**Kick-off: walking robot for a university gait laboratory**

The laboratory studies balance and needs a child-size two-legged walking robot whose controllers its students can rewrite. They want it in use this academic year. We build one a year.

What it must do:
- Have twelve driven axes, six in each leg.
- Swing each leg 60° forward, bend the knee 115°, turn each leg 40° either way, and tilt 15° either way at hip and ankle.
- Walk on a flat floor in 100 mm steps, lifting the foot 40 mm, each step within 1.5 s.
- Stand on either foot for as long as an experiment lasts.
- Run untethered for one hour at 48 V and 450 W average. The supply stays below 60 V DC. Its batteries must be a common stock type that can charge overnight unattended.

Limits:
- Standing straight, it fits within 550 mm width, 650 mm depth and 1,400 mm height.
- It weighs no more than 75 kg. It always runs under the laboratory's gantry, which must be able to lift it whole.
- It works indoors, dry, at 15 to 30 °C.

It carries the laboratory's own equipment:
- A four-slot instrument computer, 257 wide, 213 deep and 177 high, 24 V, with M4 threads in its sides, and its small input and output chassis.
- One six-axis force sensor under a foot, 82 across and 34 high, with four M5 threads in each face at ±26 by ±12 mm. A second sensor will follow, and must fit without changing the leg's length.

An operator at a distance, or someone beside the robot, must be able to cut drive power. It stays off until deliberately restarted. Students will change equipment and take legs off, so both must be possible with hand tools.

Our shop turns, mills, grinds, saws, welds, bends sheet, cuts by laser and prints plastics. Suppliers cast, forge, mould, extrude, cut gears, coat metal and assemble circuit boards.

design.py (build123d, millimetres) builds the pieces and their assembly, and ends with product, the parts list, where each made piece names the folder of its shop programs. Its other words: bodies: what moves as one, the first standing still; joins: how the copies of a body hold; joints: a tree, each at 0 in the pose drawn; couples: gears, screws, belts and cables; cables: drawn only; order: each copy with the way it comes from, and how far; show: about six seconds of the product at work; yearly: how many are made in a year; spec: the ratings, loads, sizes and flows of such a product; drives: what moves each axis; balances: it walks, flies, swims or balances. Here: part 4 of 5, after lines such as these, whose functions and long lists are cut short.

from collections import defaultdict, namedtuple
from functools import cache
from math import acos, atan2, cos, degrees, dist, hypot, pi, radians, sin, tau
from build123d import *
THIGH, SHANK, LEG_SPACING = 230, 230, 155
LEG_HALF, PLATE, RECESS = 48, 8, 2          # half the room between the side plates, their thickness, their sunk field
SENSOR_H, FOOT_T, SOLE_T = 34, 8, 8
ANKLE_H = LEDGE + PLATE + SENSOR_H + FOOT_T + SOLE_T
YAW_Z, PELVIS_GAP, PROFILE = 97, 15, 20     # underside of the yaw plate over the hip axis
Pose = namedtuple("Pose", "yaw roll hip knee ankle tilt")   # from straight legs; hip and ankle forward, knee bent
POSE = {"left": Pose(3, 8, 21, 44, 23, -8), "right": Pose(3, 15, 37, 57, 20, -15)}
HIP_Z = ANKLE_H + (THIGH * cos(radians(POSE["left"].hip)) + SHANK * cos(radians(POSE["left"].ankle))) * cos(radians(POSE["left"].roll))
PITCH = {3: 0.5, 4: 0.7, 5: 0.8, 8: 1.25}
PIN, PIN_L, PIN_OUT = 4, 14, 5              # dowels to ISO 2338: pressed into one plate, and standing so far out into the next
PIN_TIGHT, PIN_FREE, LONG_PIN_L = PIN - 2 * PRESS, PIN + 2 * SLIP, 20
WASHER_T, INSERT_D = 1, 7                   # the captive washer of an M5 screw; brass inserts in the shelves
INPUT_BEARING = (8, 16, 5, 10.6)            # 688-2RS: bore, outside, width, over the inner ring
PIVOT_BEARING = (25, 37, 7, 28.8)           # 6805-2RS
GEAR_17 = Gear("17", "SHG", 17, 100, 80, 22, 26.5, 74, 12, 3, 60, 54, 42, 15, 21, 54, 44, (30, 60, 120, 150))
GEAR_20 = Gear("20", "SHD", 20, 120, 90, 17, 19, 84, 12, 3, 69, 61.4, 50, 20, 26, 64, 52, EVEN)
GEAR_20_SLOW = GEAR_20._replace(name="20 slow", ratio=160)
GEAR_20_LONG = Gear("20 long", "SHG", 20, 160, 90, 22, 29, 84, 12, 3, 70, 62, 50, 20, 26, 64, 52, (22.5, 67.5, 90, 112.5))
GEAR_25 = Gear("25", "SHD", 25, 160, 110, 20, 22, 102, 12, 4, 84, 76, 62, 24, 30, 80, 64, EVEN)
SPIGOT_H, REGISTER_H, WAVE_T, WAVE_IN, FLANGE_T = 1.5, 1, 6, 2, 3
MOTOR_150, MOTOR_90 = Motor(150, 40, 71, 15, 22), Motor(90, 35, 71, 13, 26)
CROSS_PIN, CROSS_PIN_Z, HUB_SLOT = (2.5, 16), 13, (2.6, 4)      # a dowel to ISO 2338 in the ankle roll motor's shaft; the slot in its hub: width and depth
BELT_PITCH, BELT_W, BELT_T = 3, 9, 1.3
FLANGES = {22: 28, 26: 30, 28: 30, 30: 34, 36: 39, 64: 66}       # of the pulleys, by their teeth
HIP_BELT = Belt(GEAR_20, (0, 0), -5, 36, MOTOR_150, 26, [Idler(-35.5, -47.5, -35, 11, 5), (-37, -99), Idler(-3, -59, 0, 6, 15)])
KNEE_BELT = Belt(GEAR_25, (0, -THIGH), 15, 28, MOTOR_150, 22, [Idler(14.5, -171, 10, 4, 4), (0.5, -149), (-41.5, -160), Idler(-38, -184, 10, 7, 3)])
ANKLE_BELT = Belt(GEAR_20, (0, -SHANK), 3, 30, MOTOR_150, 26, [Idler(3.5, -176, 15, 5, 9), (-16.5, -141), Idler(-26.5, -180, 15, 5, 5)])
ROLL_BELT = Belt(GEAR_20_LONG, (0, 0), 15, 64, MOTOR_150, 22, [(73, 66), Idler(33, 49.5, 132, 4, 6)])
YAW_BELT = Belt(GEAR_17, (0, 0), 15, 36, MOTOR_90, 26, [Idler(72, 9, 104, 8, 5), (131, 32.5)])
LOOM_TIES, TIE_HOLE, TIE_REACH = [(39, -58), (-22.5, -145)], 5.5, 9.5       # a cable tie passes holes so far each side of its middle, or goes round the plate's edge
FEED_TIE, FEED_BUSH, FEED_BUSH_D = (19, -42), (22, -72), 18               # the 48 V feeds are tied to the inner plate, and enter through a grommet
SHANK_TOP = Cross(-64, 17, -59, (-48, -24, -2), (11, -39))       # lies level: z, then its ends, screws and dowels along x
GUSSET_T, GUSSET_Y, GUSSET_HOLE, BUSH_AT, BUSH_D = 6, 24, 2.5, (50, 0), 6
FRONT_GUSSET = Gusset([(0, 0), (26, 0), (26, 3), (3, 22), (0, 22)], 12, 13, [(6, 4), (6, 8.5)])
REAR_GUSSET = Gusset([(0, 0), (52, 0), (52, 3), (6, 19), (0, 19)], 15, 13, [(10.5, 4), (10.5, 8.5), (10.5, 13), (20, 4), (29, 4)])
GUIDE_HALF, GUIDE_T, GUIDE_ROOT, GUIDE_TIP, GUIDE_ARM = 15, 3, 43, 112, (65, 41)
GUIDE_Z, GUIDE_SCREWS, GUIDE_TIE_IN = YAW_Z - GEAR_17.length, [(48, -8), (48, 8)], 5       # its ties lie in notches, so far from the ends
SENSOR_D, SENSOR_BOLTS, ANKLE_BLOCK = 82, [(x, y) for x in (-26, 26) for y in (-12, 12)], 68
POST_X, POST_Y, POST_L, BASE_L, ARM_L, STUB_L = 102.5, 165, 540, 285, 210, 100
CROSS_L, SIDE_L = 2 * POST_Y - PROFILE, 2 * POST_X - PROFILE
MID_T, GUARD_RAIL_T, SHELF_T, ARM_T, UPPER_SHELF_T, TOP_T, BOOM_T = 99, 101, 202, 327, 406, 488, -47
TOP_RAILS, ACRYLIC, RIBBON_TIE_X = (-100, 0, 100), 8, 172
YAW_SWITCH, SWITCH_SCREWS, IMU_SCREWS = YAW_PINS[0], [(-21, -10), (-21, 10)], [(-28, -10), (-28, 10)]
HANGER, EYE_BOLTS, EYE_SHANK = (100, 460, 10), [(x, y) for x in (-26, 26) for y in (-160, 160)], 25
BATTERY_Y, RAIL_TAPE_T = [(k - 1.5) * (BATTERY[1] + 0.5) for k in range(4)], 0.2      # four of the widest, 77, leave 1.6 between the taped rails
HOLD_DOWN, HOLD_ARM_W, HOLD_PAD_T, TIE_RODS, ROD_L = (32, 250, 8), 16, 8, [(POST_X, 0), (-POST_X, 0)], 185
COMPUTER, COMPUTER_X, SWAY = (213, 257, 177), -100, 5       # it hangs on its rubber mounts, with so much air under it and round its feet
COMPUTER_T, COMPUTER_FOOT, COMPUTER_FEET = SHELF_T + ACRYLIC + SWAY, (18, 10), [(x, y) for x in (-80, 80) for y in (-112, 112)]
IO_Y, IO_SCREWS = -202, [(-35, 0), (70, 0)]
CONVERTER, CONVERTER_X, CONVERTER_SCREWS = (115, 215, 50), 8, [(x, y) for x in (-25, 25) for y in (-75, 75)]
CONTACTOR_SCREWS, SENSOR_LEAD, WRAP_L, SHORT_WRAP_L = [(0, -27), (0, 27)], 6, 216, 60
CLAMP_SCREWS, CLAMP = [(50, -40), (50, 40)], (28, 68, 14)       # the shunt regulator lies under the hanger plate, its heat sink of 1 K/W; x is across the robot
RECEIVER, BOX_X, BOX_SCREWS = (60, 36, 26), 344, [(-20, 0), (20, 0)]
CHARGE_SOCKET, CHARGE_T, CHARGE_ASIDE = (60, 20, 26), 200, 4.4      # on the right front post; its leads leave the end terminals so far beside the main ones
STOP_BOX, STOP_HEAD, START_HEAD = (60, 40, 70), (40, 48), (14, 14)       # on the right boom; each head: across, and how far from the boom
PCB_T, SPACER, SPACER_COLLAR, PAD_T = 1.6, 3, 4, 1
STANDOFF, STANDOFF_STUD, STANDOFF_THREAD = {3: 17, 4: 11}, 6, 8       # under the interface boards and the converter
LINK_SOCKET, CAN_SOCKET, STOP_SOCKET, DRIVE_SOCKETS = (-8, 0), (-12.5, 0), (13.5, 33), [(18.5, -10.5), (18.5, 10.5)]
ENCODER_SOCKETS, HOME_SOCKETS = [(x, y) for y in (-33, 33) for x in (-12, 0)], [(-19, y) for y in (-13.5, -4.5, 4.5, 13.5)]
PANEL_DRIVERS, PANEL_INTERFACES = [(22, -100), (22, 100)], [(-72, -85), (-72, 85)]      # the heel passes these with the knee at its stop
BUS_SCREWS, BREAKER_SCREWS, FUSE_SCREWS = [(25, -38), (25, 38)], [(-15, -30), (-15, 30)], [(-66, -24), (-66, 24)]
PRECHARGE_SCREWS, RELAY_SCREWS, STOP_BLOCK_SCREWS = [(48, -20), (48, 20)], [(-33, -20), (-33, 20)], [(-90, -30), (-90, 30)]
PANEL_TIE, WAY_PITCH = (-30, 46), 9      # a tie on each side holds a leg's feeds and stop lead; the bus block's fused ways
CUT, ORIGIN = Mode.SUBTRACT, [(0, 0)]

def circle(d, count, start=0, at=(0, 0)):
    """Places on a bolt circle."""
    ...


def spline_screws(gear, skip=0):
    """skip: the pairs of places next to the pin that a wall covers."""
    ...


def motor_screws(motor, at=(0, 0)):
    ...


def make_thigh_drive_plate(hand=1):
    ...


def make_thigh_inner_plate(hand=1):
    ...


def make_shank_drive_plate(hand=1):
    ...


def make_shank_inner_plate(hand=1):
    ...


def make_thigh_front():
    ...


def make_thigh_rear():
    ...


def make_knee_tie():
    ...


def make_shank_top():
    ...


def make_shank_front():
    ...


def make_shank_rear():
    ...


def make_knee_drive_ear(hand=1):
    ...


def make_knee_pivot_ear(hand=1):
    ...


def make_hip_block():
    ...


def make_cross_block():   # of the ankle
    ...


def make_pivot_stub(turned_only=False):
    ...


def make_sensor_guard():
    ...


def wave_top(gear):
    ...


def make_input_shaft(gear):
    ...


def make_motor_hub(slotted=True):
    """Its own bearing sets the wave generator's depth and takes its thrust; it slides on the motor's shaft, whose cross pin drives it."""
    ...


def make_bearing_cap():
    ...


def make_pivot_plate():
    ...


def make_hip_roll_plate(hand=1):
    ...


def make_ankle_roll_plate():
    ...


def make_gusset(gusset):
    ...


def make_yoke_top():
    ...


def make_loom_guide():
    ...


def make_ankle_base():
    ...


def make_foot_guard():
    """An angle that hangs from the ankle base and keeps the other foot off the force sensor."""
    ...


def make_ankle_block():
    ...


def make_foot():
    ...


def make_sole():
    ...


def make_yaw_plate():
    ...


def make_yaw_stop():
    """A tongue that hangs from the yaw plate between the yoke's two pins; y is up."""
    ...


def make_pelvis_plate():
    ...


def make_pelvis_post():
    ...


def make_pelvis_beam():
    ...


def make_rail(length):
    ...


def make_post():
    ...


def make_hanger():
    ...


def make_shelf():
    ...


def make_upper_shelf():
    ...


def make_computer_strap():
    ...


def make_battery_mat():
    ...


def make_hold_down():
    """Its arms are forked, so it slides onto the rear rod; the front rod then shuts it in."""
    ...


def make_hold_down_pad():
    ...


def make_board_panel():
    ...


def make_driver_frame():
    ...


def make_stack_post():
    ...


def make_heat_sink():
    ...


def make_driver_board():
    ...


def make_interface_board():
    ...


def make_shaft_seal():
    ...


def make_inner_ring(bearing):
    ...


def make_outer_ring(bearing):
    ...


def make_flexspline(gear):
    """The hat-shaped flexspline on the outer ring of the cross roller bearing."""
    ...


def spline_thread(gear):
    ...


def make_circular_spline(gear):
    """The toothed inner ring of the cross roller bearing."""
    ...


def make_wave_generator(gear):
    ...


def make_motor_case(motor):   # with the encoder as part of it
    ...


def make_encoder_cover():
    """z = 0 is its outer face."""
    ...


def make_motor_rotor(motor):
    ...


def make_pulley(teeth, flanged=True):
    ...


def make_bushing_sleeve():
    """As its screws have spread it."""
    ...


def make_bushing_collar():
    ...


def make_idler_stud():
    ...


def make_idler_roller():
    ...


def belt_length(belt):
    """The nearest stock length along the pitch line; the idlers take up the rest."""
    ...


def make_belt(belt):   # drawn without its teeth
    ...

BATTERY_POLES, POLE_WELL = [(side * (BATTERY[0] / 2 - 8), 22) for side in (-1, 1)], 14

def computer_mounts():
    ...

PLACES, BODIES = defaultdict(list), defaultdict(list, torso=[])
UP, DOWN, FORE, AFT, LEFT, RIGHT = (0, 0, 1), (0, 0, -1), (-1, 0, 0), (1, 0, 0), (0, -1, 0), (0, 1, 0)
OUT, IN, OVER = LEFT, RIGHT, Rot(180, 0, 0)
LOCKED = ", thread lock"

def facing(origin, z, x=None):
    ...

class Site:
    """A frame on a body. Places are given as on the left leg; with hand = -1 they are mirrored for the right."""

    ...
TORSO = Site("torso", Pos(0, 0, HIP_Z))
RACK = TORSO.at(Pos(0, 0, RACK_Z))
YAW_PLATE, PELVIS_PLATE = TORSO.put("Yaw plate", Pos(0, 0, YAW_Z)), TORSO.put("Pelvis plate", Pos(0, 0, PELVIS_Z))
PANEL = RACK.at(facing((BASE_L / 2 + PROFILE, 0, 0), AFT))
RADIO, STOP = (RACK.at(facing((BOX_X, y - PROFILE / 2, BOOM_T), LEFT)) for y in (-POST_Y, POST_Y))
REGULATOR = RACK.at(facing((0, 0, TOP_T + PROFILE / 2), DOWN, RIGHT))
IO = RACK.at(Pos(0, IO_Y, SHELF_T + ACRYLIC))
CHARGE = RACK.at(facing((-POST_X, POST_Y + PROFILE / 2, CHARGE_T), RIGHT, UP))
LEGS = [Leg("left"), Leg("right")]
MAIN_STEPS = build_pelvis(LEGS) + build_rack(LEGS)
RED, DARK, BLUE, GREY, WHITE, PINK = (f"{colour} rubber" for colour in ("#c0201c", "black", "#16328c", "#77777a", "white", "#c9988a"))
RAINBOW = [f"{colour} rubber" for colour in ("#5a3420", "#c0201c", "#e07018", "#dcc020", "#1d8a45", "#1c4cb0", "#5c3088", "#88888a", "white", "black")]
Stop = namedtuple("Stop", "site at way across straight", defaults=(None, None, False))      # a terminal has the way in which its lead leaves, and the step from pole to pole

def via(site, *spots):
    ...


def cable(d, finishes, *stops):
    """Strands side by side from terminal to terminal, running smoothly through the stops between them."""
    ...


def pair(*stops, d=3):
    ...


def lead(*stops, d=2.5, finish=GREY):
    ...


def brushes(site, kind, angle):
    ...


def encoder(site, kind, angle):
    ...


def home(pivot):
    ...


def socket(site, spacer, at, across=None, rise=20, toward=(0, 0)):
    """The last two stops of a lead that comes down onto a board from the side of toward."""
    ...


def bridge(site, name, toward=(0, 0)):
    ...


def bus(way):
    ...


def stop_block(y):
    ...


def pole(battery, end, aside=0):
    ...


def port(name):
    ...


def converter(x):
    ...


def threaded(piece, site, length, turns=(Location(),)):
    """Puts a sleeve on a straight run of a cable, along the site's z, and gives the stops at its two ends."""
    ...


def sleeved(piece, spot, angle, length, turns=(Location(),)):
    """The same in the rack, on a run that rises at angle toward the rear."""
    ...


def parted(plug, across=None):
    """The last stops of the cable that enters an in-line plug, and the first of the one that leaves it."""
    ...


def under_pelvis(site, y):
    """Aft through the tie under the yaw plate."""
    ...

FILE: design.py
def wire_torso():
    top = TOP_T + PROFILE / 2 + HANGER[2]
    contact = {name: Stop(RACK, (16, y, top + z), AFT) for name, y, z in (("in", -14, 14), ("out", 14, 14), ("run", -4, 6), ("coil", 3, 6), ("return", 10, 6))}
    breaker_in, breaker_out, breaker_tap = (Stop(PANEL, (BREAKER_SCREWS[0][0], y, ACRYLIC + 20), UP) for y in (16, -10, -18))
    fuse_in, fuse_out = (Stop(PANEL, (FUSE_SCREWS[0][0], y, ACRYLIC + 18), UP) for y in (-12, 12))
    plus, minus, minus_tap = (Stop(PANEL, (BUS_SCREWS[0][0] + 15, y, ACRYLIC + 14), AFT) for y in (0, -14, -24))
    for k in range(3):
        y = BATTERY_POLES[0][1] + (BATTERY_Y[k] + BATTERY_Y[k + 1]) / 2
        lead(pole(k, 1), *via(RACK, (62, y - 30, 183), (0, y, 182), (-62, y + 30, 183)), pole(k + 1, 0), d=5, finish=DARK)
    lead(pole(0, 0), *via(RACK, (-72, -116, 181)), *sleeved("Battery fuse", (-10, -138, 183), 0, 56), *via(RACK, (60, -136, 181), (123, -130, 157), (169, -120, 128), (196, -85, 85), (226, -40, 25), (216, -20, -8)), breaker_in, d=5, finish=RED)
    lead(pole(3, 1), *via(RACK, (100, 130, 180), (135, 105, 165), (168, 50, 120), (183, 18, 75)), minus, d=5, finish=DARK)
    charge_plus, charge_minus = (Stop(CHARGE, (x, CHARGE_SOCKET[1] / 2, 13), RIGHT) for x in (-8, -18))
    lead(pole(0, 0, CHARGE_ASIDE), *sleeved("Charging fuse", (-44, -80, 186), 0, 40), *via(RACK, (10, -58, 192), (16, 0, 193), (6, 90, 193), (-22, 150, 192), (-62, 187, 192)), charge_plus, d=3, finish=RED)
    lead(pole(3, 1, CHARGE_ASIDE), *via(RACK, (60, 146, 184), (0, 160, 184), (-56, 184, 182)), charge_minus, d=3, finish=DARK)
    lead(breaker_out, *via(RACK, (214, 8, -6), (224, 2, 30), (200, -6, 100), (164, -8, 164), (157, -8, 265), (146, -8, 381), (140, -8, 430), (124, -9, 492), (98, -11, 511), (55, -14, 520)), contact["in"], d=5, finish=RED)
    lead(contact["out"], *via(RACK, (55, 12, 520), (98, 4, 511), (122, 0, 492), (137, 0, 430), (143, 0, 381), (153, 0, 265), (160, 0, 164), (182, 0, 90)), plus, d=5, finish=RED)

    def down_the_back(y):
        return via(RACK, (62, 137, 440 + y / 3), (82, 122, 452 + y / 3), (120, 80 + y, 445), (138, 20 + y, 390), (150, y, 265), (164, y, 164))

    # Precharge relay and resistor, and shunt regulator
    relay = {name: Stop(PANEL, (RELAY_SCREWS[0][0], y, ACRYLIC + 16), UP) for name, y in (("coil", -10), ("return", -4), ("in", 3), ("out", 10))}
    charge_in, charge_out = (Stop(PANEL, (PRECHARGE_SCREWS[0][0], y, ACRYLIC + 8), UP) for y in (-8, 8))
    lead(Stop(PANEL, (BREAKER_SCREWS[0][0], -4, ACRYLIC + 20), UP), *via(PANEL, (-25, -2, 44)), relay["in"], d=1.6, finish=RED)
    lead(relay["out"], *via(PANEL, (-26, 9, 48), (24, -4, 62), (46, -8, 42)), charge_in, d=1.6, finish=RED)
    lead(charge_out, *via(PANEL, (51, 11, 26), (47, 16, 30)), Stop(PANEL, (BUS_SCREWS[0][0] + 15, 20, ACRYLIC + 18), AFT), d=1.6, finish=RED)
    pair(Stop(REGULATOR, (CLAMP_SCREWS[0][0] - CLAMP[0] / 2, 16, 9), FORE, (0, 5, 0)), *via(RACK, (32, 22, 487), (66, 22, 482), (96, 30, 468), (128, 38, 436), (146, 37, 300), (160, 34, 200), (188, 8, 110), (213, 0, 52)), bus(0))

    # The converter's input, and its outputs to computer, IO chassis and stop block
    lead(converter(46), *down_the_back(14), *via(RACK, (203, 18, 95), (232, 16, 30), (228, 0, -40), (208, -11, -70)), fuse_out, d=3, finish=RED)
    lead(breaker_tap, *via(RACK, (208, 19, -24), (212, 17, -48), (204, 13, -70)), fuse_in, d=3, finish=RED)
    lead(converter(38), *down_the_back(20), *via(RACK, (182, 24, 90)), minus_tap, d=3, finish=DARK)
    pair(converter(-28), *via(RACK, (-42, 139, 436), (-63, 131, 431)), *threaded("Spiral wrap", RACK.at(facing((-70, 0, 428), LEFT)), WRAP_L), *via(RACK, (-66, -134, 425), (-59, -166, 418)),
         *sleeved("Short spiral wrap", (-92, -186, 383), 223, SHORT_WRAP_L), *via(RACK, (-133, -170, 347), (-142, -130, 337), (-130, -76, 347)), Stop(RACK, (COMPUTER_X - 6, -61.5, COMPUTER_T + 134), FORE, (0, 0, 6)), d=3.5)
    pair(converter(-12), *via(RACK, (2, 142, 444), (60, 146, 456), (100, 118, 462), (128, 60, 440), (128, -40, 400), (130, -120, 350), (146, -142, 290), (140, -175, 240), (112, -198, 218)),
         Stop(IO, (90, 0, 6), AFT, (0, 4, 0)))
    pair(converter(8), *via(RACK, (20, 142, 440)), *down_the_back(6)[1:], *via(RACK, (206, 9, 95), (238, 8, 30), (236, 3, -50), (212, 0, -88)), stop_block(0))

    # Stop circuit, with its spare length bundled on the boom
    spare = [(232, -174, 10), (240, -184, -36), (266, -189, -30), (292, -194, -32), (322, -205, -22), (356, -204, -2), (346, -207, -34), (300, -207, -52),
             (258, -190, -58), (240, -192, -44), (290, -205, -68), (345, -206, -78), (376, -196, -72)]
    feeds = [[Stop(IO, (90, y, 6), AFT), *via(RACK, (112, IO_Y + y + 2, 205), (132, -202, 160), (190, -192, 130), (232, -184, 80))] for y in (-20, -24)]
    feeds.append([Stop(STOP, (-STOP_BOX[0] / 2, 0, 54), FORE), *via(RACK, (284, 92, -36), (266, 40, -10), (262, -60, 10), (248, -140, 40))])
    for k, feed in enumerate(feeds):
        lead(*feed, *via(RACK, *[(x, y - 2 * k, t) for x, y, t in spare]), Stop(RADIO, (RECEIVER[0] / 2 + 6, -6, RECEIVER[2] / 2 - 2 + 2 * k), (0, -1, 0)), d=1.6, finish=WHITE)
    lead(Stop(STOP, (-STOP_BOX[0] / 2, 0, 30), FORE), *via(RACK, (280, 122, -32), (246, 90, 60), (196, 42, 125), (168, 30, 170), (152, 28, 265), (140, 28, 430), (124, 22, 494), (98, 16, 511), (55, 4, 513)),
         contact["coil"], d=4, finish=WHITE)      # two cores: to the auxiliary contact, and to the coil
    lead(contact["run"], *via(RACK, (55, -3, 513), (98, -4, 511), (123, -16, 494), (138, -30, 430), (136, -116, 346), (152, -142, 288), (146, -178, 238), (114, -210, 218)), Stop(IO, (90, -12, 6), AFT), d=1.6, finish=WHITE)
    lead(contact["return"], *via(RACK, (50, 12, 513), (70, 33, 506), (76, 46, 492), (76, 52, 472), (78, 118, 466), (48, 140, 446)), converter(26), d=1.6, finish=WHITE)
    lead(Stop(STOP, (-STOP_BOX[0] / 2, 0, 42), FORE), *via(RACK, (280, 100, -42), (236, 40, -30), (208, 13, -33)), relay["coil"], d=1.6, finish=WHITE)
    lead(relay["return"], *via(PANEL, (-42, -4, 44), (-78, -6, 44)), stop_block(-6), d=1.6, finish=WHITE)
    lead(Stop(STOP, (-STOP_BOX[0] / 2, 0, 18), FORE), *via(RACK, (280, 118, -54), (240, 40, -78), (206, -4, -90)), stop_block(6), d=1.6, finish=WHITE)

    # Link from the computer to the IO chassis
    lead(port("IO chassis"), *via(RACK, (190, -104, 290), (250, -100, 299), (281, -104, 322), (262, -116, 348), (210, -134, 357), (134, -135, 340), (102, -134, 310), (60, -136, 300), (2, -142, 298), (-38, -150, 310),
                               (-57, -180, 350), (-48, -200, 390), (-18, -206, 411), (24, -210, 392), (56, -216, 335)), Stop(IO, (69, -17, 76), UP), d=8, finish=DARK)

    far, near = (PANEL.at(Pos(*at, ACRYLIC)) for at in PANEL_INTERFACES)
    cable(2.5, RAINBOW, Stop(IO, (12, -2, 100), UP, (0, 2.5, 0)), Stop(RACK, (18, -202, 330), None, (-0.8, 2, 1.2)), Stop(RACK, (50, -192, 326), None, (0.4, 0.4, 2.4)),
          *via(RACK, (105, -182, 318)), *[Stop(RACK, (RIBBON_TIE_X + x, -176.5, ARM_T), AFT, (0, 0, 1.9), True) for x in (-6, 6)], *via(RACK, (202, -180, 308), (212, -178, 256), (218, -170, 174), (208, -160, 101), (212, -148, 56)),
          Stop(RACK, (238, -125, 0), None, (1.5, -2, 0)), Stop(RACK, (250, -92, -62), None, (0, -2.5, 0)), *socket(near, STANDOFF[3], LINK_SOCKET, (0, 2.5, 0), 26, (20, 0)))
    cable(2.5, RAINBOW[:7], Stop(IO, (54, 18, 48), AFT, (0, 0, 2.5)), Stop(RACK, (84, -180, 262), None, (1, 0, 2.3)), Stop(RACK, (POST_X, -176.5, 236), None, (2.5, 0, 0)),
          *via(RACK, (POST_X, -176.5, 190), (POST_X, -176.5, 146), (POST_X, -176.5, 100), (POST_X, -176.5, 64), (POST_X, -176.5, 53), (POST_X + 1, -179, 45), (116, -186, 38)), Stop(RACK, (134, -176, 52), None, (0, 0, 2.5)),
          *via(RACK, (138, -140, 70), (141, -90, 80), (146, -50, 90), (176, -24, 92), (230, 10, 70), (254, 60, 0)), Stop(RACK, (252, 82, -62), None, (0, -2.5, 0)), *socket(far, STANDOFF[3], LINK_SOCKET, (0, 2.5, 0), 26, (20, 0)))

    lead(Stop(TORSO, (IMU_SCREWS[0][0] - 4, 0, YAW_Z - 14), AFT), *under_pelvis(TORSO, 0), *via(RACK, (98, -2, -48), (116, -8, -70), (124, -24, -116), (134, -50, -190), (180, -60, -223), (235, -60, -186), (262, -58, -70),
         (256, -50, 40), (236, -48, 90), (196, -46, 124), (174, -45, 190), (168, -45, 228)), port("USB"), d=3, finish=PINK)


def wire_leg(leg):
    rack, pelvis, yoke, thigh, shank, ankle, foot = Site("torso", RACK.frame, leg.hand), leg.pelvis, leg.yoke, leg.thigh, leg.shank, leg.ankle, leg.foot
    panel_driver, panel_board = (PANEL.at(Pos(*spots[leg.hand > 0], ACRYLIC)) for spots in (PANEL_DRIVERS, PANEL_INTERFACES))

    def on_panel(at):
        return socket(panel_board, STANDOFF[3], at, toward=(-60, 0))

    def on_thigh(at):
        return socket(leg.thigh_interface, STANDOFF[3], at, rise=16, toward=(4, 0))

    def panel_tie(y, way, across=None):
        return [Stop(rack, (BASE_L / 2 + PROFILE + ACRYLIC + 2, y - PANEL_TIE[1], PANEL_TIE[0] + end * way[2]), way, across, True) for end in (-4, 4)]

    def trunk(sag, lane):
        """From behind the panel, in a slack loop under it; this takes up the hip's yaw."""
        return via(pelvis, (212 + sag, 34 + lane, -10 - sag / 2), (182 + sag / 2, 30 + lane, -22 - sag), (146, 18 + lane, 4 - sag / 2))

    def on_tongue(lane, height, step=0):
        """Up to the loom guide, and forward through the tie at its tip."""
        z = GUIDE_Z + GUIDE_T + height
        return [Stop(yoke, (GUIDE_TIP + 18 + 2 * height, lane, 52), None, step and (0, step, 0)),
                *[Stop(yoke, (x, lane, z), FORE, step and (0, step, 0), True) for x in (GUIDE_TIP, GUIDE_TIP - GUIDE_TIE_IN - 3)]]

    def on_guide(lane, height, step=0):
        """And on, inward through the tie on its arm."""
        x, y = GUIDE_ARM
        return on_tongue(lane, height, step) + [Stop(yoke, (x + lane, at, GUIDE_Z + GUIDE_T + height), IN, step and (step, 0, 0), True) for at in (y - GUIDE_TIE_IN - 3, y)]

    def past_hip(lane):
        full = 24 if leg.hand > 0 else 0
        return [*via(yoke, (GUIDE_ARM[0] + lane + 5 + full / 3, 62, 55)), *via(leg.hip, (78 + lane + full, 66, 24 - full / 6)), *via(thigh, (60 + lane + 0.8 * full, 66, 2 + full / 4))]

    def tied(tie, shift, way, height=3.5, step=0):
        x, z = tie
        return [Stop(thigh, (x + shift, LEG_HALF + PLATE + height, z - 5 * end * way[2]), way, step and (step, 0, 0), True) for end in (1, -1)]

    def through_knee(x, y):
        """From the shank's inside to the lower end of the thigh, close past the axis so that the length hardly changes."""
        return [*via(shank, (x, y, -84), (x + 2, y, SHANK_TOP.x), (x / 3, y, -26)), *via(thigh, (x / 3 - 6, y, -210))]

    def to_interface(x, y):
        return through_knee(x, y) + via(thigh, (-58, y, -192), (-76, y / 2, -190))

    # Supply of the three drivers; the two feeds down the leg are tied to panel, yoke and thigh
    pair(bus(3 * leg.hand), *via(rack, (214, -36, 28)), *bridge(panel_driver, "supply", (10, -60 * leg.hand)))
    for k, sag, onward in ((0, 5, [*via(thigh, (-4, 26, -64), (-30, 20, -60), (-56, 12, -47), (-76, 2, -45), (-92, 0, -66)), *bridge(leg.thigh_driver, "supply")]),
                           (1, 20, [*via(thigh, (28, 18, -76), (44, -4, -90), (76, -20, -104), (96, -20, -138), (80, -12, -168), (44, 2, -172), (18, 12, -192), (-2, 16, -226)),
                                    *via(shank, (-8, 16, -40), (-12, 14, SHANK_TOP.x), (-24, 8, -84)), *bridge(leg.shank_driver, "supply")])):
        lane, (x, z), shift = 6 * k - 10, FEED_BUSH, 6 * k - 3
        grommet = [Stop(thigh, (x + shift, y, z), OUT, (3, 0, 0), True) for y in (LEG_HALF + PLATE + 1, LEG_HALF - 2)]
        pair(bus((2 - k) * leg.hand), *via(rack, (212, 9 * k - 26, 14), (194, 6 * k - 44, -4)), *panel_tie(shift - 1.5, DOWN, (0, 3, 0)), *via(rack, (190, shift - 36, -56), (232 + sag, shift - 38, -92)),
             *trunk(sag, lane), *on_guide(lane, 1.6, 3), *past_hip(lane), *via(thigh, (28 + shift, 63, -20)), *tied(FEED_TIE, shift, DOWN, 2, 3),
             Stop(thigh, (x + shift - 1, 66, z + 9.5), DOWN, (3, 0, 0), True), *grommet, *onward)

    # Stop leads, of three cores: 24 V, RUN and minus
    lead(stop_block(12 * leg.hand), *via(rack, (208, -24, -92)), *socket(panel_board, STANDOFF[3], STOP_SOCKET, toward=(0, -60 * leg.hand)), d=3)
    lead(stop_block(19 * leg.hand), *via(rack, (196, -26, -80), (180, -38, -56)), *panel_tie(6.3, UP), *via(rack, (186, -40, -10), (208, -38, -20), (236, -34, -84)), *trunk(12, 0.6), *on_guide(0.6, 1.6), *past_hip(0.6),
         *via(thigh, (38, 62, -28)), *tied(LOOM_TIES[0], -6.6, DOWN), *via(thigh, (33, 60, -86), (6, 60, -106)), *tied(LOOM_TIES[1], -4.2, DOWN), *via(thigh, (-56, 63, -164), (-80, 52, -172), (-84, 42, -175)), *on_thigh(STOP_SOCKET), d=3)

    # Hip yaw and hip roll
    roll = leg.hip_roll.motors[0]
    pair(brushes(leg.yaw_motor, MOTOR_90, 20), *via(pelvis, (168, 24, 202), (196, 8, 196)), *bridge(panel_driver, "a"), d=2.2)
    lead(encoder(leg.yaw_motor, MOTOR_90, 0), *via(pelvis, (180, 32, 206), (214, 28, 180), (228, 18, 110)), *socket(panel_board, STANDOFF[3], ENCODER_SOCKETS[1], toward=(60, 0)))
    pair(brushes(roll, MOTOR_150, 135), *via(yoke, (18, -86, 53), (40, -77, 48), (54, -60, 49), (60, -42, 61), (66, -26, 77), (82, -9, 79)), *on_tongue(-7, 4.3, 2.2)[::-1],
         *via(pelvis, (142, -26, 4), (172, -46, -22), (208, -58, 26), (212, -56, 112)), *bridge(panel_driver, "b", (-40, 0)), d=2.2)
    lead(encoder(roll, MOTOR_150, 90), *via(roll, (0, 26, -66), (0, 21.6, -50), (0, 21.6, -28)), *via(yoke, (60, -86, 62), (65, -74, 51), (66, -57, 51), (67, -42, 64), (72, -26, 77), (86, -13, 78.5)),
         *on_tongue(-11.5, 4.4)[::-1], *via(pelvis, (144, -20, -8), (186, -24, -34), (234, -22, 6)), *on_panel(ENCODER_SOCKETS[2]), finish=BLUE)
    lead(Stop(leg.yaw_switch, (-21, 0, -5), DOWN), *via(pelvis, (-40, 50, 83), (-16, 64, 90)), *under_pelvis(pelvis, LEG_SPACING / 2 - 4), *via(pelvis, (104, 70, 90), (128, 62, 64)),
         *trunk(-14, 28)[:0:-1], *via(pelvis, (226, 14, 4)), *on_panel(HOME_SOCKETS[0]), d=2, finish=WHITE)
    lead(home(leg.front_pivot), *via(leg.front, (45, 0, 15), (*BUSH_AT, 9), (*BUSH_AT, 0)), *via(yoke, (-28, 1, 54), (26, 8, 56), (50, 32, 57), (58, 52, 66)), *on_guide(-3, 4.2)[::-1],
         *trunk(-8, -3)[:0:-1], *via(pelvis, (228, 4, 2)), *on_panel(HOME_SOCKETS[2]), d=2, finish=PINK)
    lead(*bridge(panel_driver, "signal", (-40, 0))[::-1], *via(pelvis, (222, -14, 118)), *socket(panel_board, STANDOFF[3], DRIVE_SOCKETS[0], toward=(60, 0)), d=3)

    # Hip pitch and knee
    hip, (rear, front) = leg.hip_pitch.motors[0], leg.knee.motors
    pair(brushes(hip, MOTOR_150, 180), *via(thigh, (-76, 16, -102)), *bridge(leg.thigh_driver, "a"), d=2.2)
    pair(brushes(front, MOTOR_150, 130), *via(thigh, (-66, 16, -134), (-84, 6, -126)), *bridge(leg.thigh_driver, "b"))
    pair(brushes(rear, MOTOR_150, 125), *via(thigh, (-20, 20, -126), (-31, 20, -128)), brushes(front, MOTOR_150, 80), d=2.2)
    lead(encoder(hip, MOTOR_150, 235), *via(thigh, (-58, 24, -126), (-76, 16, -140), (-84, 10, -164)), *on_thigh(ENCODER_SOCKETS[1]))
    lead(encoder(front, MOTOR_150, 230), *via(thigh, (-66, 26, -182), (-80, 16, -184)), *on_thigh(ENCODER_SOCKETS[3]))
    lead(*bridge(leg.thigh_driver, "signal")[::-1], *via(thigh, (-88, 0, -140)), *on_thigh(DRIVE_SOCKETS[0]), d=3)
    lead(home(leg.hip_pivot), *via(thigh, (-8, 61, -56), (-44, 62, -74), (-76, 58, -96), (-86, 42, -140), (-80, 22, -186)), *on_thigh(HOME_SOCKETS[0]), d=2, finish=PINK)
    lead(home(leg.knee_pivot), *via(thigh, (-12, 61, -180), (-56, 62, -186), (-78, 46, -196), (-80, 16, -200)), *on_thigh(HOME_SOCKETS[1]), d=2, finish=PINK)

    # Ankle
    pitch = leg.pitch.motors[0]
    pair(brushes(pitch, MOTOR_150, 125), *via(shank, (-35, 12, -110)), *bridge(leg.shank_driver, "a", (10, 0)), d=2.2)
    enters, leaves = parted(threaded("Motor plug", shank.at(facing((-66, -8, -160), IN)), 20), (0, 2.2, 0))
    pair(brushes(leg.roll_motor, MOTOR_150, -90), *via(ankle, (-24, 0, 40)), *via(shank, (-50, -18, -180), (-63, -27, -168)), *enters, d=2.2)
    pair(*leaves, *via(shank, (-60, 9, -150), (-45, 2, -132), (-38, -6, -112)), *bridge(leg.shank_driver, "b", (10, 0)), d=2.2)
    lead(encoder(pitch, MOTOR_150, 120), *via(shank, (-32, 26, -108)), *to_interface(-34, 20), *on_thigh(ENCODER_SOCKETS[0]))
    lead(encoder(leg.roll_motor, MOTOR_150, -90), *via(ankle, (-31, 2, 40)), *via(shank, (-52, 12, -176), (-66, 16, -156), (-46, 11, -130)), *to_interface(-36, 14), *on_thigh(ENCODER_SOCKETS[2]))
    spare = via(shank, (-10, -34, -88), (0, -46, -86), (0, -57, -86), (-6, -63, -93), (-24, -62, -94), (-39, -58, -85), (-39, -46, -84), (-34, -22, -90)) if leg.hand > 0 else []
    lead(*bridge(leg.shank_driver, "signal")[::-1], *spare, *to_interface(-24, 2), *on_thigh(DRIVE_SOCKETS[1]), finish=PINK)
    lead(home(leg.ankle_pivot), *via(shank, (-6, 64, -170), (-30, 66, -136), (-60, 61, -104), (-70, 38, -88), (-56, 22, -87), (-42, 16, -80)), *to_interface(-38, 8)[1:], *on_thigh(HOME_SOCKETS[2]), d=2, finish=PINK)
    lead(home(leg.toe_pivot), *via(leg.toe, (45, 0, 15), (*BUSH_AT, 9), (*BUSH_AT, 0)), *via(foot, (-30, 6, -46)), *via(ankle, (-18, 28, -20), (-18, 28, 28)), *via(shank, (-46, 24, -174), (-62, 22, -156), (-46, 17, -128)),
         *to_interface(-40, 3), *on_thigh(HOME_SOCKETS[3]), d=2, finish=PINK)

    # CAN link from the computer, with its spare length hung from the boom
    y = 40 - 12 * leg.hand
    over = ([(168, -60, 330), (162, -40, 372), (122, -30, 399), (40, -60, 399), (-14, -104, 399), (8, -136, 395), (70, -138, 380), (126, -130, 380), (160, -80, 366), (172, -10, 326)]
            if leg.hand > 0 else [(166, -54, 296), (170, 10, 290)])
    lead(port(leg.name("CAN")), *via(RACK, *over, (166, y, 255), (174, y - 4, 164)),
         *via(rack, (226, -70, 70), (270, -132, -10), (296, -143, -70), (319, -142, -128), (300, -140, -180), (274, -140, -146), (272, -134, -84), (300, -130, -76), (327, -130, -104), (306, -126, -160),
              (270, -120, -168), (258, -108, -120), (262, -84, -100), (262, -56, -140)), *trunk(34, 4.8)[1:], *on_guide(4.8, 2.6), *past_hip(4.8),
         *via(thigh, (43, 63, -28)), *tied(LOOM_TIES[0], -2.4, DOWN), *via(thigh, (37, 60, -89), (9, 61, -110)), *tied(LOOM_TIES[1], 0, DOWN), *via(thigh, (-50, 65, -174), (-84, 52, -188), (-86, 20, -201)),
         Stop(leg.thigh_interface.unmirrored(), (*CAN_SOCKET, STANDOFF[3] + PCB_T), UP), d=5, finish=BLUE)

    # Force sensor, or the plug that waits for one
    if leg.hand > 0:
        start = [Stop(leg.plug, (16, 0, 7.5), AFT), *via(foot, (-56, 30, -88), (-58, 46, -56), (-68, 44, -6), (-80, 22, 22))]
        plug = sleeved("Line plug", (161, -144, 100), 90, 56, (Location(), OVER))
        loop = [*via(RACK, (176, -126, 152)), *sleeved("Ferrite", (228, -100, 175), 20, 24), *via(RACK, (280, -92, 200), (292, -88, 242)), *sleeved("Ferrite", (238, -85, 277), 165, 24),
                *via(RACK, (190, -85, 277))]
    else:
        start = [Stop(foot, (-14, -45, SOLE_T + FOOT_T + 17 - ANKLE_H), FORE), *via(foot, (-46, -46, -78), (-64, -44, -46), (-70, -44, 0), (-78, -36, 26))]
        plug = sleeved("Line plug", (161, -70, 118), 90, 56, (Location(), OVER))
        loop = [*sleeved("Ferrite", (208, -68, 190), 42, 24), *via(RACK, (252, -68, 216), (282, -68, 230), (272, -72, 252)), *sleeved("Ferrite", (238, -76, 255), 180, 24)]
    enters, leaves = parted(plug)
    lead(*start, *via(shank, (-76, -18, -154), (-45, -20, -134)), *through_knee(-20, -3)[:-1], *via(thigh, (8, 10, -212), (38, 28, -178), (50, 48, -120), (47, 60, -88)), *tied(LOOM_TIES[0], 3.6, UP),
         *via(thigh, (49, 63, -30)), *past_hip(10.6)[::-1], *on_guide(10.6, 3.1)[::-1], *trunk(48, 10.6)[::-1], *via(rack, (290, -60, -70)), *via(plug[0].site, (100, 0, -70), (52, 0, -40), (18, 0, -43)), *enters, d=SENSOR_LEAD)
    lead(*leaves, *loop, port(leg.name("force")), d=SENSOR_LEAD, finish=DARK)


wire_torso()
for leg in LEGS:
    wire_leg(leg)


# ---------------------------------------------------------------- Walking

def step(seconds, lean, *feet):
    """Both legs lean by one angle; each foot is (ahead of its hip, over the floor, turned), and stays level."""
    move = {}
    for leg, (ahead, lift, yaw) in zip(LEGS, feet):
        drop = (HIP_Z - ANKLE_H - lift) / cos(radians(lean))
        knee = 2 * degrees(acos(hypot(ahead, drop) / (THIGH + SHANK)))
        hip = degrees(atan2(ahead, drop)) + knee / 2
        for joint, angle, drawn in zip(leg.joints.values(), Pose(yaw, lean, hip, knee, knee - hip, -lean), POSE[leg.side]):
            move[joint["name"]] = round(angle - drawn, 1)
    return {"move": move, "seconds": seconds}


SHOW = [step(0.8, 10, (0, 0, 3), (30, 170, 0)), step(0.8, 0, (-60, 0, 0), (60, 0, -6)), step(0.9, -10, (30, 170, 0), (0, 0, -3)), step(0.8, 0, (60, 0, 6), (-60, 0, 0)),
        step(0.6, 10, (0, 0, 3), (0, 45, 0)), step(0.6, 0, (-60, 0, 0), (60, 0, -6)), step(0.6, -10, (0, 45, 0), (0, 0, -3)), step(0.6, 0, (60, 0, 6), (-60, 0, 0)),
        {"move": {joint["name"]: 0 for leg in LEGS for joint in leg.joints.values()}, "seconds": 0.6}]

# ---------------------------------------------------------------- Bill of materials

STOP_NAME = "emergency stop button with a 40 mm head, latching, normally closed, and start button, in a box 60 x 40 x 70"
RECEIVER_NAME = "radio emergency stop receiver 24 V with relay contact, 60 x 36 x 26, sold with its handset"
INPUT_NAME, PIVOT_NAME = "ball bearing 688-2RS, 8 x 16 x 5, sealed both sides", "ball bearing 6805-2RS, 25 x 37 x 7, sealed both sides"
PALE, BLACK = "anodised aluminium", "black paint"
MOTOR_NAMES = {150: "brushed DC motor 40 x 71, 48 V 150 W, 0.187 N m at 7000 rpm, with 500-count encoder on its second shaft end under a push-on cover, suppression and a cross hole reamed 2.52 in its shaft",
               90: "brushed DC motor 35 x 71, 48 V 90 W, 0.1 N m at 6600 rpm, with 500-count encoder on its second shaft end under a push-on cover, and suppression"}
BUSHING, IDLER = "keyless clamping bushing 6 x 12 with four screws", "idler roller 13 x 11 on a ball bearing, with stud M4"
BATTERY_NAME = "sealed lead-acid battery 12 V 17 Ah, 181 x 76 x 167, each within 1"
COMPUTER_NAME = "four-slot instrument computer 24 V 150 W with fan, fitted with a controller with USB port, a link card for the IO chassis, a two-port force sensor card and a two-port CAN card"
IO_NAME = "input and output chassis 24 V with watchdog output, a module of counters, PWM outputs and analogue inputs for four axes, and link plug"
STANDARDS = {"Screw": "ISO4762", "Sunk screw": "ISO10642", "Button screw": "ISO7380"}       # cap screws of class 12.9, sunk ones 10.9


def gear_name(gear):
    return f"strain wave gear {gear.series}-{gear.size}-{gear.ratio}-2SH, size {gear.size}, {gear.ratio}:1, with sealed cross roller bearing"


def belt_name(belt):
    return f"timing belt HTD {belt_length(belt)}-3M-{BELT_W}, 3 mm pitch"


def made(folder, material="aluminium 6061-T6", finish=PALE):
    return {"folder": folder, "material": material, "finish": finish}


def bought(what, finish=None, grams=None, **more):
    return {key: value for key, value in dict(bought=what, finish=finish, grams=grams, **more).items() if value}


def thread(male, m, start, end):
    return {"male": male, "d": m, "pitch": PITCH[m], "from": list(start), "to": list(end)}


def taps(spots, m, mouth, depth):
    return [thread(False, m, (x, y, mouth), (x, y, mouth + depth)) for x, y in spots]


def gear_pieces(gear, flexspline, spline, wave):
    """The three parts of one gear, by their grams."""
    name = gear_name(gear)
    return {f"Gear {gear.name} flexspline": bought(name, "#dcdcd0 paint", flexspline, material="steel"),
            f"Gear {gear.name} circular spline": bought(name, "steel", spline, threads=taps(spline_screws(gear), gear.screw, -gear.length, spline_thread(gear))),
            f"Gear {gear.name} wave generator": bought(name, "steel", wave, threads=taps(circle(gear.hub_circle, 4, 45), 3, wave_top(gear), -WAVE_T))}


def washer_screw(length):
    return bought(f"cap screw M5x{length} with captive washer to ISO 10644", "zinc steel", 3 + length / 8, material="steel", threads=[thread(True, 5, (0, 0, 0), (0, 0, WASHER_T - length))])


def standoff(m, grams):
    return bought(f"hexagon standoff M{m} x {STANDOFF[m]}, stud and thread", "brass", grams,
                  threads=[thread(True, m, (0, 0, 0), (0, 0, -STANDOFF_STUD)), *taps(ORIGIN, m, STANDOFF[m], -STANDOFF_THREAD)])


PIECES = {
    "Left thigh drive plate": made("left_thigh_drive_plate"),
    "Left thigh inner plate": made("left_thigh_inner_plate"),
    "Left shank drive plate": made("left_shank_drive_plate"),
    "Left shank inner plate": made("left_shank_inner_plate"),
    "Left knee drive ear": made("left_knee_drive_ear"),
    "Left hip roll plate": made("left_hip_roll_plate"),
    "Right thigh drive plate": made("right_thigh_drive_plate"),
    "Right thigh inner plate": made("right_thigh_inner_plate"),
    "Right shank drive plate": made("right_shank_drive_plate"),
    "Right shank inner plate": made("right_shank_inner_plate"),
    "Right knee drive ear": made("right_knee_drive_ear"),
    "Right hip roll plate": made("right_hip_roll_plate"),
    "Thigh front plate": made("thigh_front_plate"),
    "Thigh rear plate": made("thigh_rear_plate"),
    "Knee tie": made("knee_tie"),
    "Left knee pivot ear": made("left_knee_pivot_ear"),
    "Right knee pivot ear": made("right_knee_pivot_ear"),
    "Shank top plate": made("shank_top_plate"),
    "Shank front plate": made("shank_front_plate"),
    "Shank rear plate": made("shank_rear_plate"),
    "Pivot plate": made("pivot_plate"),
    "Ankle roll plate": made("ankle_roll_plate"),
    "Yoke top": made("yoke_top"),
    "Ankle base": made("ankle_base"),
    "Ankle block": made("ankle_block"),
    "Yaw plate": made("yaw_plate"),
    "Pelvis plate": made("pelvis_plate"),
    "Pelvis post": made("pelvis_post"),
    "Pelvis beam": made("pelvis_beam"),
    "Hanger plate": made("hanger_plate"),
    "Yaw stop": made("yaw_stop"),
    "Bearing cap": made("bearing_cap"),
    "Hold-down bar": made("hold_down_bar", finish="#161616 anodised aluminium"),
    "Loom guide": made("loom_guide"),
    "Foot guard": made("foot_guard", "aluminium 6063-T6"),
    "Front gusset": made("front_gusset"),
    "Rear gusset": made("rear_gusset"),
    "Hip block": made("hip_block", "aluminium 7075-T6"),
    "Cross block": made("cross_block", "aluminium 7075-T6"),
    "Pivot stub": made("pivot_stub", "aluminium 7075-T6", "#161616 anodised aluminium"),
    "Input shaft 17": made("input_shaft_17", "alloy steel 42CrMo4", "blackened steel"),
    "Input shaft 20": made("input_shaft_20", "alloy steel 42CrMo4", "blackened steel"),
    "Input shaft 20 long": made("input_shaft_20_long", "alloy steel 42CrMo4", "blackened steel"),
    "Input shaft 25": made("input_shaft_25", "alloy steel 42CrMo4", "blackened steel"),
    "Motor hub": made("motor_hub", "steel C45", "blackened steel"),
    "Foot": made("foot", "aluminium 6061-T6", "#1d7a55 paint"),
    "Sole": made("sole", "rubber", "black rubber"),
    "Battery mat": made("battery_mat", "rubber", "black rubber"),
    "Hold-down pad": made("hold_down_pad", "rubber", "black rubber"),
    "Post": made("post", "aluminium 6063-T6"),
    "Base rail": made("base_rail", "aluminium 6063-T6"),
    "Cross rail": made("cross_rail", "aluminium 6063-T6"),
    "Side rail": made("side_rail", "aluminium 6063-T6"),
    "Guard rail": made("guard_rail", "aluminium 6063-T6"),
    "Stub rail": made("stub_rail", "aluminium 6063-T6"),
    "Outrigger rail": made("outrigger_rail", "aluminium 6063-T6"),
    "Boom": made("boom", "aluminium 6063-T6", "#161616 anodised aluminium"),
    "Heat sink": made("heat_sink", "aluminium 6063-T6", "#8c8d8c anodised aluminium"),
    "Shelf": made("shelf", "acrylic", "clear"),
    "Upper shelf": made("upper_shelf", "acrylic", "clear"),
    "Computer strap": made("computer_strap", "acrylic", "clear"),
    "Board panel": made("board_panel", "acrylic", "clear"),
    "Driver frame": made("driver_frame", "acrylic", "clear"),
    "Stack post": made("stack_post", "acrylic", "clear"),
    "Sensor guard": made("sensor_guard", "acrylic", "clear"),
    "Driver board": made("driver_board", "FR4", "green"),
    "Interface board": made("interface_board", "FR4", "green"),
    "Thigh board": made("thigh_board", "FR4", "green"),
    **gear_pieces(GEAR_17, 330, 200, 50),
    **gear_pieces(GEAR_20, 300, 170, 50),
    **gear_pieces(GEAR_20_SLOW, 300, 170, 50),
    **gear_pieces(GEAR_20_LONG, 460, 280, 70),

    **gear_pieces(GEAR_25, 520, 300, 90),
    "Motor 150 W case": bought(MOTOR_NAMES[150], "black paint", 365, material="steel", threads=taps(motor_screws(MOTOR_150), 3, 0, -6)),
    "Motor 150 W rotor": bought(MOTOR_NAMES[150], "steel", 130),
    "Motor 90 W case": bought(MOTOR_NAMES[90], "black paint", 265, material="steel", threads=taps(motor_screws(MOTOR_90), 3, 0, -6)),
    "Motor 90 W rotor": bought(MOTOR_NAMES[90], "steel", 90),
    **{f"Motor {watts} W cover": bought(name, "black plastic", 2) for watts, name in MOTOR_NAMES.items()},
    **{f"Pulley {teeth} teeth": bought(f"timing pulley 3M, 3 mm pitch, {teeth} teeth, flanged, bore 12", "aluminium", grams) for teeth, grams in zip(FLANGES, (9, 12, 14, 17, 26, 88))},
    "Yaw motor pulley": bought(f"timing pulley 3M, 3 mm pitch, {YAW_BELT.motor_teeth} teeth, without flanges, bore 12", "aluminium", 11),
    "Keyless bushing sleeve": bought(BUSHING, "steel", 11),
    "Keyless bushing collar": bought(BUSHING, BLACK, 7, material="steel"),
    "Idler stud": bought(IDLER, "steel", 5, threads=[thread(True, 4, (0, 0, PLATE - RECESS), (0, 0, 0.2))]),
    "Idler roller": bought(IDLER, "steel", 8),
    "Hip yaw belt": bought(belt_name(YAW_BELT), "black rubber", 7, material="rubber"),
    "Hip roll belt": bought(belt_name(ROLL_BELT), "black rubber", 7, material="rubber"),
    "Hip pitch belt": bought(belt_name(HIP_BELT), "black rubber", 7, material="rubber"),
    "Knee belt": bought(belt_name(KNEE_BELT), "black rubber", 7, material="rubber"),
    "Ankle belt": bought(belt_name(ANKLE_BELT), "black rubber", 7, material="rubber"),
    "Input bearing inner ring": bought(INPUT_NAME, "steel", 1.4),
    "Input bearing outer ring": bought(INPUT_NAME, "steel", 2.6),
    "Pivot bearing inner ring": bought(PIVOT_NAME, "brass", 8, material="steel"),
    "Pivot bearing outer ring": bought(PIVOT_NAME, "brass", 14, material="steel"),
    "Shaft seal": bought("rotary shaft seal 6 x 15 x 4", "black rubber", 1, material="rubber NBR"),
    "Cross pin": bought(f"ISO2338 {CROSS_PIN[0]}x{CROSS_PIN[1]}"),
    "Home sensor": bought("slotted photo sensor 5 V", "black plastic", 3),
    "Cable bush 6": bought("rubber grommet bush 6 x 4 x 8", "black rubber", 0.3, material="rubber"),
    "Cable bush 7": bought("rubber grommet bush 7 x 5 x 6", "black rubber", 0.3, material="rubber"),
    "Cable bush 9": bought("rubber grommet bush 9 x 7 x 6", "black rubber", 0.3, material="rubber"),
    "Cable bush 18": bought("rubber grommet bush 18 x 16 x 8", "black rubber", 0.8, material="rubber"),
    "Yaw switch": bought("flat inductive proximity sensor 5 V", "black plastic", 6),
    "Inertial unit": bought("inertial measurement unit with USB link, supplied by it with 5 V 0.1 A", "#1c6b3a plastic", 20),
    "Force sensor": bought("six-axis force sensor 82 x 34, 2000 N and 80 N m", "#14224a paint", 380, material="aluminium", threads=taps(SENSOR_BOLTS, 5, 0, 10) + taps(SENSOR_BOLTS, 5, SENSOR_H, -10)),
    "Sensor plug": bought("D-sub plug DE-9 with metal hood", "nickel", 30),
    "Plug tape": bought("adhesive cloth tape 24 wide", "black rubber", 1, material="PVC"),
    "Rail tape": bought("adhesive cloth tape 0.2 thick, 120 long", "black rubber", 2, material="PVC"),
    "Post tape": bought("insulating tape 24 wide", "black rubber", 4, material="PVC"),
    "Foam strip": bought("adhesive foam strip 100 x 20 x 3", "black rubber", 1, material="foam"),
    "Masking tape": bought("masking tape 18 wide", "#cfc39a plastic", 0.1, material="card"),
    "Loom tie": bought("cable tie 3.6 x 100", "white plastic", 0.5, material="PA6"),
    "Guide tie": bought("cable tie 3.6 x 100", "white plastic", 0.5, material="PA6"),
    "Spiral wrap": bought(f"spiral cable wrap 9, {WRAP_L} long", "#d8ccd4 plastic", 5, material="PE"),
    "Short spiral wrap": bought(f"spiral cable wrap 9, {SHORT_WRAP_L} long", "#d8ccd4 plastic", 1.4, material="PE"),
    "Motor plug": bought("in-line plug and socket, 2 poles, 13 A", "white plastic", 4),
    "Cable strap": bought("hook-and-loop strap 25 wide, wound", "#141c58 plastic", 12, material="fabric"),
    "Rail tie": bought("cable tie 3.6 x 140", "white plastic", 0.7, material="PA6"),
    "Motor tie": bought("cable tie 3.6 x 200", "white plastic", 1, material="PA6"),
    "Ferrite": bought("ferrite sleeve 17 x 24 for a cable of 6", "black plastic", 18),
    "Line plug": bought("in-line plug or socket, 15 poles, with hood", "#25394e plastic", 18),
    "Receiver box": bought(RECEIVER_NAME, "black plastic", 45, material="ABS"),
    "Receiver aerial": bought(RECEIVER_NAME, "#701818 plastic", 8),
    "Receiver socket": bought(RECEIVER_NAME, "nickel", 10),
    "Stop box": bought(STOP_NAME, "black plastic", 90, material="ABS"),
    "Stop button": bought(STOP_NAME, "#c01818 plastic", 25),
    "Start button": bought(STOP_NAME, "#1d7a55 plastic", 5),
    "Corner bracket": bought("corner bracket 28 x 28 for profile 20", "#8a8a88 paint", 15, material="aluminium"),
    "Slot nut M5": bought("slot nut M5 with spring ball for slot 6", "zinc steel", 2.5, threads=taps(ORIGIN, 5, -0.6, -4.7)),
    "Eye bolt": bought(f"forged collar eye bolt with long shank, M8 x {EYE_SHANK}, working load 140 kg", "zinc steel", 57, threads=[thread(True, 8, (0, 0, 0), (0, 0, -EYE_SHANK))]),
    "Battery case": bought(BATTERY_NAME, "#a9a7a4 plastic", 4500, material="ABS"),
    "Battery lid": bought(BATTERY_NAME, "black plastic", 295, material="ABS"),
    "Battery terminal": bought(BATTERY_NAME, "nickel", 2.5, material="brass"),
    "Terminal cover": bought("soft battery terminal cover for one lead, with double-sided tape under its foot", "black rubber", 1.5, material="PVC"),
    "End terminal cover": bought("soft battery terminal cover for two leads, with double-sided tape under its foot", "black rubber", 1.5, material="PVC"),
    "Charging socket": bought("polarised charging socket 60 V 15 A with shrouded contacts, in a box 60 x 20 x 26", "black plastic", 30, material="ABS"),
    "Charging fuse": bought("in-line fuse holder with fuse 58 V 10 A, breaking 2 kA", "black plastic", 8),
    "Computer case": bought(COMPUTER_NAME, "#dddcd6 paint", 2400, material="aluminium", threads=[thread(False, 4, (x, j * COMPUTER[1] / 2, z), (x, j * (COMPUTER[1] / 2 - 6), z)) for x, z in computer_mounts() for j in (1, -1)]),
    "Computer cards": bought(COMPUTER_NAME, "black plastic", 3200),
    "Computer foot": bought(COMPUTER_NAME, "black rubber", 2.5, material="rubber"),
    "Rubber mount": bought("rubber mount 14 x 18.5, M4 stud and nut", "black rubber", 6, threads=[thread(True, 4, (0, 0, 0), (0, 0, -5)), thread(False, 4, (0, 0, 18.5), (0, 0, 13))]),
    "IO chassis": bought(IO_NAME, "#c9c8be paint", 300, material="aluminium", threads=taps(IO_SCREWS, 4, 0, 7)),
    "IO module": bought(IO_NAME, "#1f4a94 plastic", 150),
    "IO plug": bought(IO_NAME, "#25394e plastic", 50),
    "Converter": bought("enclosed DC converter 48 V to 24 V 350 W", "aluminium", 1100, threads=taps(CONVERTER_SCREWS, 4, 0, 8)),
    "Contactor": bought("DC contactor 60 V 60 A with auxiliary contact, coil 24 V with diode", "black plastic", 110),
    "Main breaker": bought("DC circuit breaker 60 V 50 A with toggle switch", "black plastic", 50),
    "Battery fuse": bought("in-line fuse holder with fuse 58 V 60 A, breaking 2 kA", "black plastic", 30),
    "Precharge resistor": bought("PTC inrush resistor 100 ohm 60 V in a housing", "aluminium", 12),
    "Precharge relay": bought("DC relay 60 V 2 A, normally open, coil 24 V with diode, in a flanged housing", "black plastic", 15),
    "Stop block": bought("three-pole terminal block 32 V with a fuse of 2 A", "#d8d8d0 plastic", 25),
    "Shunt regulator": bought("shunt regulator 56 V, 50 W lasting on a metal plate and 600 W peak, with its resistor and a thermal cut-out at 100 C", "aluminium", 110),
    "Converter fuse": bought("fuse holder with fuse 58 V 10 A", "black plastic", 20),
    "Bus block": bought("two-pole distribution block 58 V 75 A with six blade fuses of 20 A and one of 5 A", "#d8d8d0 plastic", 90),
    "Thermal pad": bought("thermal pad 50 x 31 x 1", "grey rubber", 4, material="silicone"),
    "Small heat sink": bought("finned heat sink 24 x 16 x 34", "aluminium", 18),
    "Sink tape": bought("adhesive thermal pad 24 x 16 x 3", "grey rubber", 2, material="silicone"),
    "Spacer 3": bought("press-in spacer for circuit boards, 6 x 3.2 x 3, with knurled collar", "nickel", 0.6, material="stainless steel 303"),
    "Standoff M3": standoff(3, 3.5),
    "Standoff M4": standoff(4, 4),
    "Tie rod": bought(f"ROD M5x{ROD_L}", "blackened steel"),
    "Lock nut M5": bought("ISO7040 M5"),
    "Lock nut M8": bought("ISO7040 M8"),
    "Wide washer M4": bought("wide washer 4.3 x 12 x 1 to ISO 7093", "zinc steel", 0.8, material="steel"),
    "Washer M5": bought("ISO7089 M5"),
    "Washer M8": bought("ISO7089 M8"),
    "Dowel 4x14": bought(f"ISO2338 {PIN}x{PIN_L}"),
    "Dowel 4x20": bought(f"ISO2338 {PIN}x{LONG_PIN_L}"),
    "Nut M4": bought("ISO4032 M4"),
    "Washer screw M5x14": washer_screw(14),
    "Washer screw M5x14, thread lock": washer_screw(14),
    "Washer screw M5x16, thread lock": washer_screw(16),
    "Diamond pin": bought("hardened diamond locating pin 3 x 8", "steel", 0.4),
    "Yaw pin": bought("hardened dowel pin 5 x 30 to ISO 8734", "steel", 4.6),
    "Insert M5": bought("threaded insert M5, 7 x 8, for bonding", "brass", 1.3, threads=taps(ORIGIN, 5, 0, ACRYLIC)),
    **{name: bought(f"{STANDARDS[kind]} {size}", "zinc steel") for name in PLACES for kind, _, size in [name.removesuffix(LOCKED).rpartition(" ")] if kind in STANDARDS},
}


def copies(piece, shape):
    return [place * shape for place in PLACES[piece]]


if __name__ == "__main__":
    assembly = Compound(children=[
        *copies("Left thigh drive plate", make_thigh_drive_plate()),  # Left thigh drive plate
        *copies("Left thigh inner plate", make_thigh_inner_plate(-1)),  # Left thigh inner plate
        *copies("Left shank drive plate", make_shank_drive_plate()),  # Left shank drive plate
        *copies("Left shank inner plate", make_shank_inner_plate(-1)),  # Left shank inner plate
        *copies("Left knee drive ear", make_knee_drive_ear()),  # Left knee drive ear
        *copies("Left hip roll plate", make_hip_roll_plate()),  # Left hip roll plate
        *copies("Right thigh drive plate", make_thigh_drive_plate(-1)),  # Right thigh drive plate
        *copies("Right thigh inner plate", make_thigh_inner_plate()),  # Right thigh inner plate
        *copies("Right shank drive plate", make_shank_drive_plate(-1)),  # Right shank drive plate
        *copies("Right shank inner plate", make_shank_inner_plate()),  # Right shank inner plate
        *copies("Right knee drive ear", make_knee_drive_ear(-1)),  # Right knee drive ear
        *copies("Right hip roll plate", make_hip_roll_plate(-1)),  # Right hip roll plate
        *copies("Thigh front plate", make_thigh_front()),  # Thigh front plate
        *copies("Thigh rear plate", make_thigh_rear()),  # Thigh rear plate
        *copies("Knee tie", make_knee_tie()),  # Knee tie
        *copies("Left knee pivot ear", make_knee_pivot_ear(-1)),  # Left knee pivot ear
        *copies("Right knee pivot ear", make_knee_pivot_ear()),  # Right knee pivot ear
        *copies("Shank top plate", make_shank_top()),  # Shank top plate
        *copies("Shank front plate", make_shank_front()),  # Shank front plate
        *copies("Shank rear plate", make_shank_rear()),  # Shank rear plate
        *copies("Pivot plate", make_pivot_plate()),  # Pivot plate
        *copies("Ankle roll plate", make_ankle_roll_plate()),  # Ankle roll plate
        *copies("Yoke top", make_yoke_top()),  # Yoke top
        *copies("Ankle base", make_ankle_base()),  # Ankle base
        *copies("Ankle block", make_ankle_block()),  # Ankle block
        *copies("Yaw plate", make_yaw_plate()),  # Yaw plate
        *copies("Pelvis plate", make_pelvis_plate()),  # Pelvis plate
        *copies("Pelvis post", make_pelvis_post()),  # Pelvis post
        *copies("Pelvis beam", make_pelvis_beam()),  # Pelvis beam
        *copies("Hanger plate", make_hanger()),  # Hanger plate
        *copies("Yaw stop", make_yaw_stop()),  # Yaw stop
        *copies("Bearing cap", make_bearing_cap()),  # Bearing cap
        *copies("Hold-down bar", make_hold_down()),  # Hold-down bar
        *copies("Loom guide", make_loom_guide()),  # Loom guide
        *copies("Foot guard", make_foot_guard()),  # Foot guard
        *copies("Front gusset", make_gusset(FRONT_GUSSET)),  # Front gusset
        *copies("Rear gusset", make_gusset(REAR_GUSSET)),  # Rear gusset
        *copies("Hip block", make_hip_block()),  # Hip block
        *copies("Cross block", make_cross_block()),  # Cross block
        *copies("Pivot stub", make_pivot_stub()),  # Pivot stub
        *copies("Input shaft 17", make_input_shaft(GEAR_17)),  # Input shaft 17
        *copies("Input shaft 20", make_input_shaft(GEAR_20)),  # Input shaft 20
        *copies("Input shaft 20 long", make_input_shaft(GEAR_20_LONG)),  # Input shaft 20 long
        *copies("Input shaft 25", make_input_shaft(GEAR_25)),  # Input shaft 25
        *copies("Motor hub", make_motor_hub()),  # Motor hub
        *copies("Foot", make_foot()),  # Foot
        *copies("Sole", make_sole()),  # Sole
        *copies("Battery mat", make_battery_mat()),  # Battery mat
        *copies("Hold-down pad", make_hold_down_pad()),  # Hold-down pad
        *copies("Post", make_post()),  # Post
        *copies("Base rail", make_rail(BASE_L)),  # Base rail
        *copies("Cross rail", make_rail(CROSS_L)),  # Cross rail
        *copies("Side rail", make_rail(SIDE_L)),  # Side rail
        *copies("Guard rail", make_rail(CROSS_L + 2 * PROFILE)),  # Guard rail
        *copies("Stub rail", make_rail(STUB_L)),  # Stub rail
        *copies("Outrigger rail", make_rail(ARM_L)),  # Outrigger rail
        *copies("Boom", make_rail(ARM_L)),  # Boom
        *copies("Heat sink", make_heat_sink()),  # Heat sink
        *copies("Shelf", make_shelf()),  # Shelf
        *copies("Upper shelf", make_upper_shelf()),  # Upper shelf
        *copies("Computer strap", make_computer_strap()),  # Computer strap
        *copies("Board panel", make_board_panel()),  # Board panel
        *copies("Driver frame", make_driver_frame()),  # Driver frame
        *copies("Stack post", make_stack_post()),  # Stack post
        *copies("Sensor guard", make_sensor_guard()),  # Sensor guard
        *copies("Driver board", make_driver_board()),  # Driver board
        *copies("Interface board", make_interface_board()),  # Interface board
        *copies("Thigh board", make_interface_board()),  # Thigh board
        *copies("Gear 17 flexspline", make_flexspline(GEAR_17)),  # Gear 17 flexspline
        *copies("Gear 17 circular spline", make_circular_spline(GEAR_17)),  # Gear 17 circular spline
        *copies("Gear 17 wave generator", make_wave_generator(GEAR_17)),  # Gear 17 wave generator
        *copies("Gear 20 flexspline", make_flexspline(GEAR_20)),  # Gear 20 flexspline
        *copies("Gear 20 circular spline", make_circular_spline(GEAR_20)),  # Gear 20 circular spline
        *copies("Gear 20 wave generator", make_wave_generator(GEAR_20)),  # Gear 20 wave generator
        *copies("Gear 20 slow flexspline", make_flexspline(GEAR_20_SLOW)),  # Gear 20 slow flexspline
        *copies("Gear 20 slow circular spline", make_circular_spline(GEAR_20_SLOW)),  # Gear 20 slow circular spline
        *copies("Gear 20 slow wave generator", make_wave_generator(GEAR_20_SLOW)),  # Gear 20 slow wave generator
        *copies("Gear 20 long flexspline", make_flexspline(GEAR_20_LONG)),  # Gear 20 long flexspline
        *copies("Gear 20 long circular spline", make_circular_spline(GEAR_20_LONG)),  # Gear 20 long circular spline
        *copies("Gear 20 long wave generator", make_wave_generator(GEAR_20_LONG)),  # Gear 20 long wave generator
        *copies("Gear 25 flexspline", make_flexspline(GEAR_25)),  # Gear 25 flexspline
        *copies("Gear 25 circular spline", make_circular_spline(GEAR_25)),  # Gear 25 circular spline
        *copies("Gear 25 wave generator", make_wave_generator(GEAR_25)),  # Gear 25 wave generator
        *copies("Motor 150 W case", make_motor_case(MOTOR_150)),  # Motor 150 W case
        *copies("Motor 150 W rotor", make_motor_rotor(MOTOR_150)),  # Motor 150 W rotor
        *copies("Motor 90 W case", make_motor_case(MOTOR_90)),  # Motor 90 W case
        *copies("Motor 90 W rotor", make_motor_rotor(MOTOR_90)),  # Motor 90 W rotor
        *copies("Motor 150 W cover", make_encoder_cover()),  # Motor 150 W cover
        *copies("Motor 90 W cover", make_encoder_cover()),  # Motor 90 W cover
        *copies("Pulley 22 teeth", make_pulley(22)),  # Pulley 22 teeth
        *copies("Pulley 26 teeth", make_pulley(26)),  # Pulley 26 teeth
        *copies("Pulley 28 teeth", make_pulley(28)),  # Pulley 28 teeth
        *copies("Pulley 30 teeth", make_pulley(30)),  # Pulley 30 teeth
        *copies("Pulley 36 teeth", make_pulley(36)),  # Pulley 36 teeth
        *copies("Pulley 64 teeth", make_pulley(64)),  # Pulley 64 teeth
        *copies("Yaw motor pulley", make_pulley(YAW_BELT.motor_teeth, flanged=False)),  # Yaw motor pulley
        *copies("Keyless bushing sleeve", make_bushing_sleeve()),  # Keyless bushing sleeve
        *copies("Keyless bushing collar", make_bushing_collar()),  # Keyless bushing collar
        *copies("Idler stud", make_idler_stud()),  # Idler stud
        *copies("Idler roller", make_idler_roller()),  # Idler roller
        *copies("Hip yaw belt", make_belt(YAW_BELT)),  # Hip yaw belt
        *copies("Hip roll belt", make_belt(ROLL_BELT)),  # Hip roll belt
        *copies("Hip pitch belt", make_belt(HIP_BELT)),  # Hip pitch belt
        *copies("Knee belt", make_belt(KNEE_BELT)),  # Knee belt
        *copies("Ankle belt", make_belt(ANKLE_BELT)),  # Ankle belt
        *copies("Input bearing inner ring", make_inner_ring(INPUT_BEARING)),  # Input bearing inner ring
        *copies("Input bearing outer ring", make_outer_ring(INPUT_BEARING)),  # Input bearing outer ring
        *copies("Pivot bearing inner ring", make_inner_ring(PIVOT_BEARING)),  # Pivot bearing inner ring
        *copies("Pivot bearing outer ring", make_outer_ring(PIVOT_BEARING)),  # Pivot bearing outer ring
        *copies("Shaft seal", make_shaft_seal()),  # Shaft seal
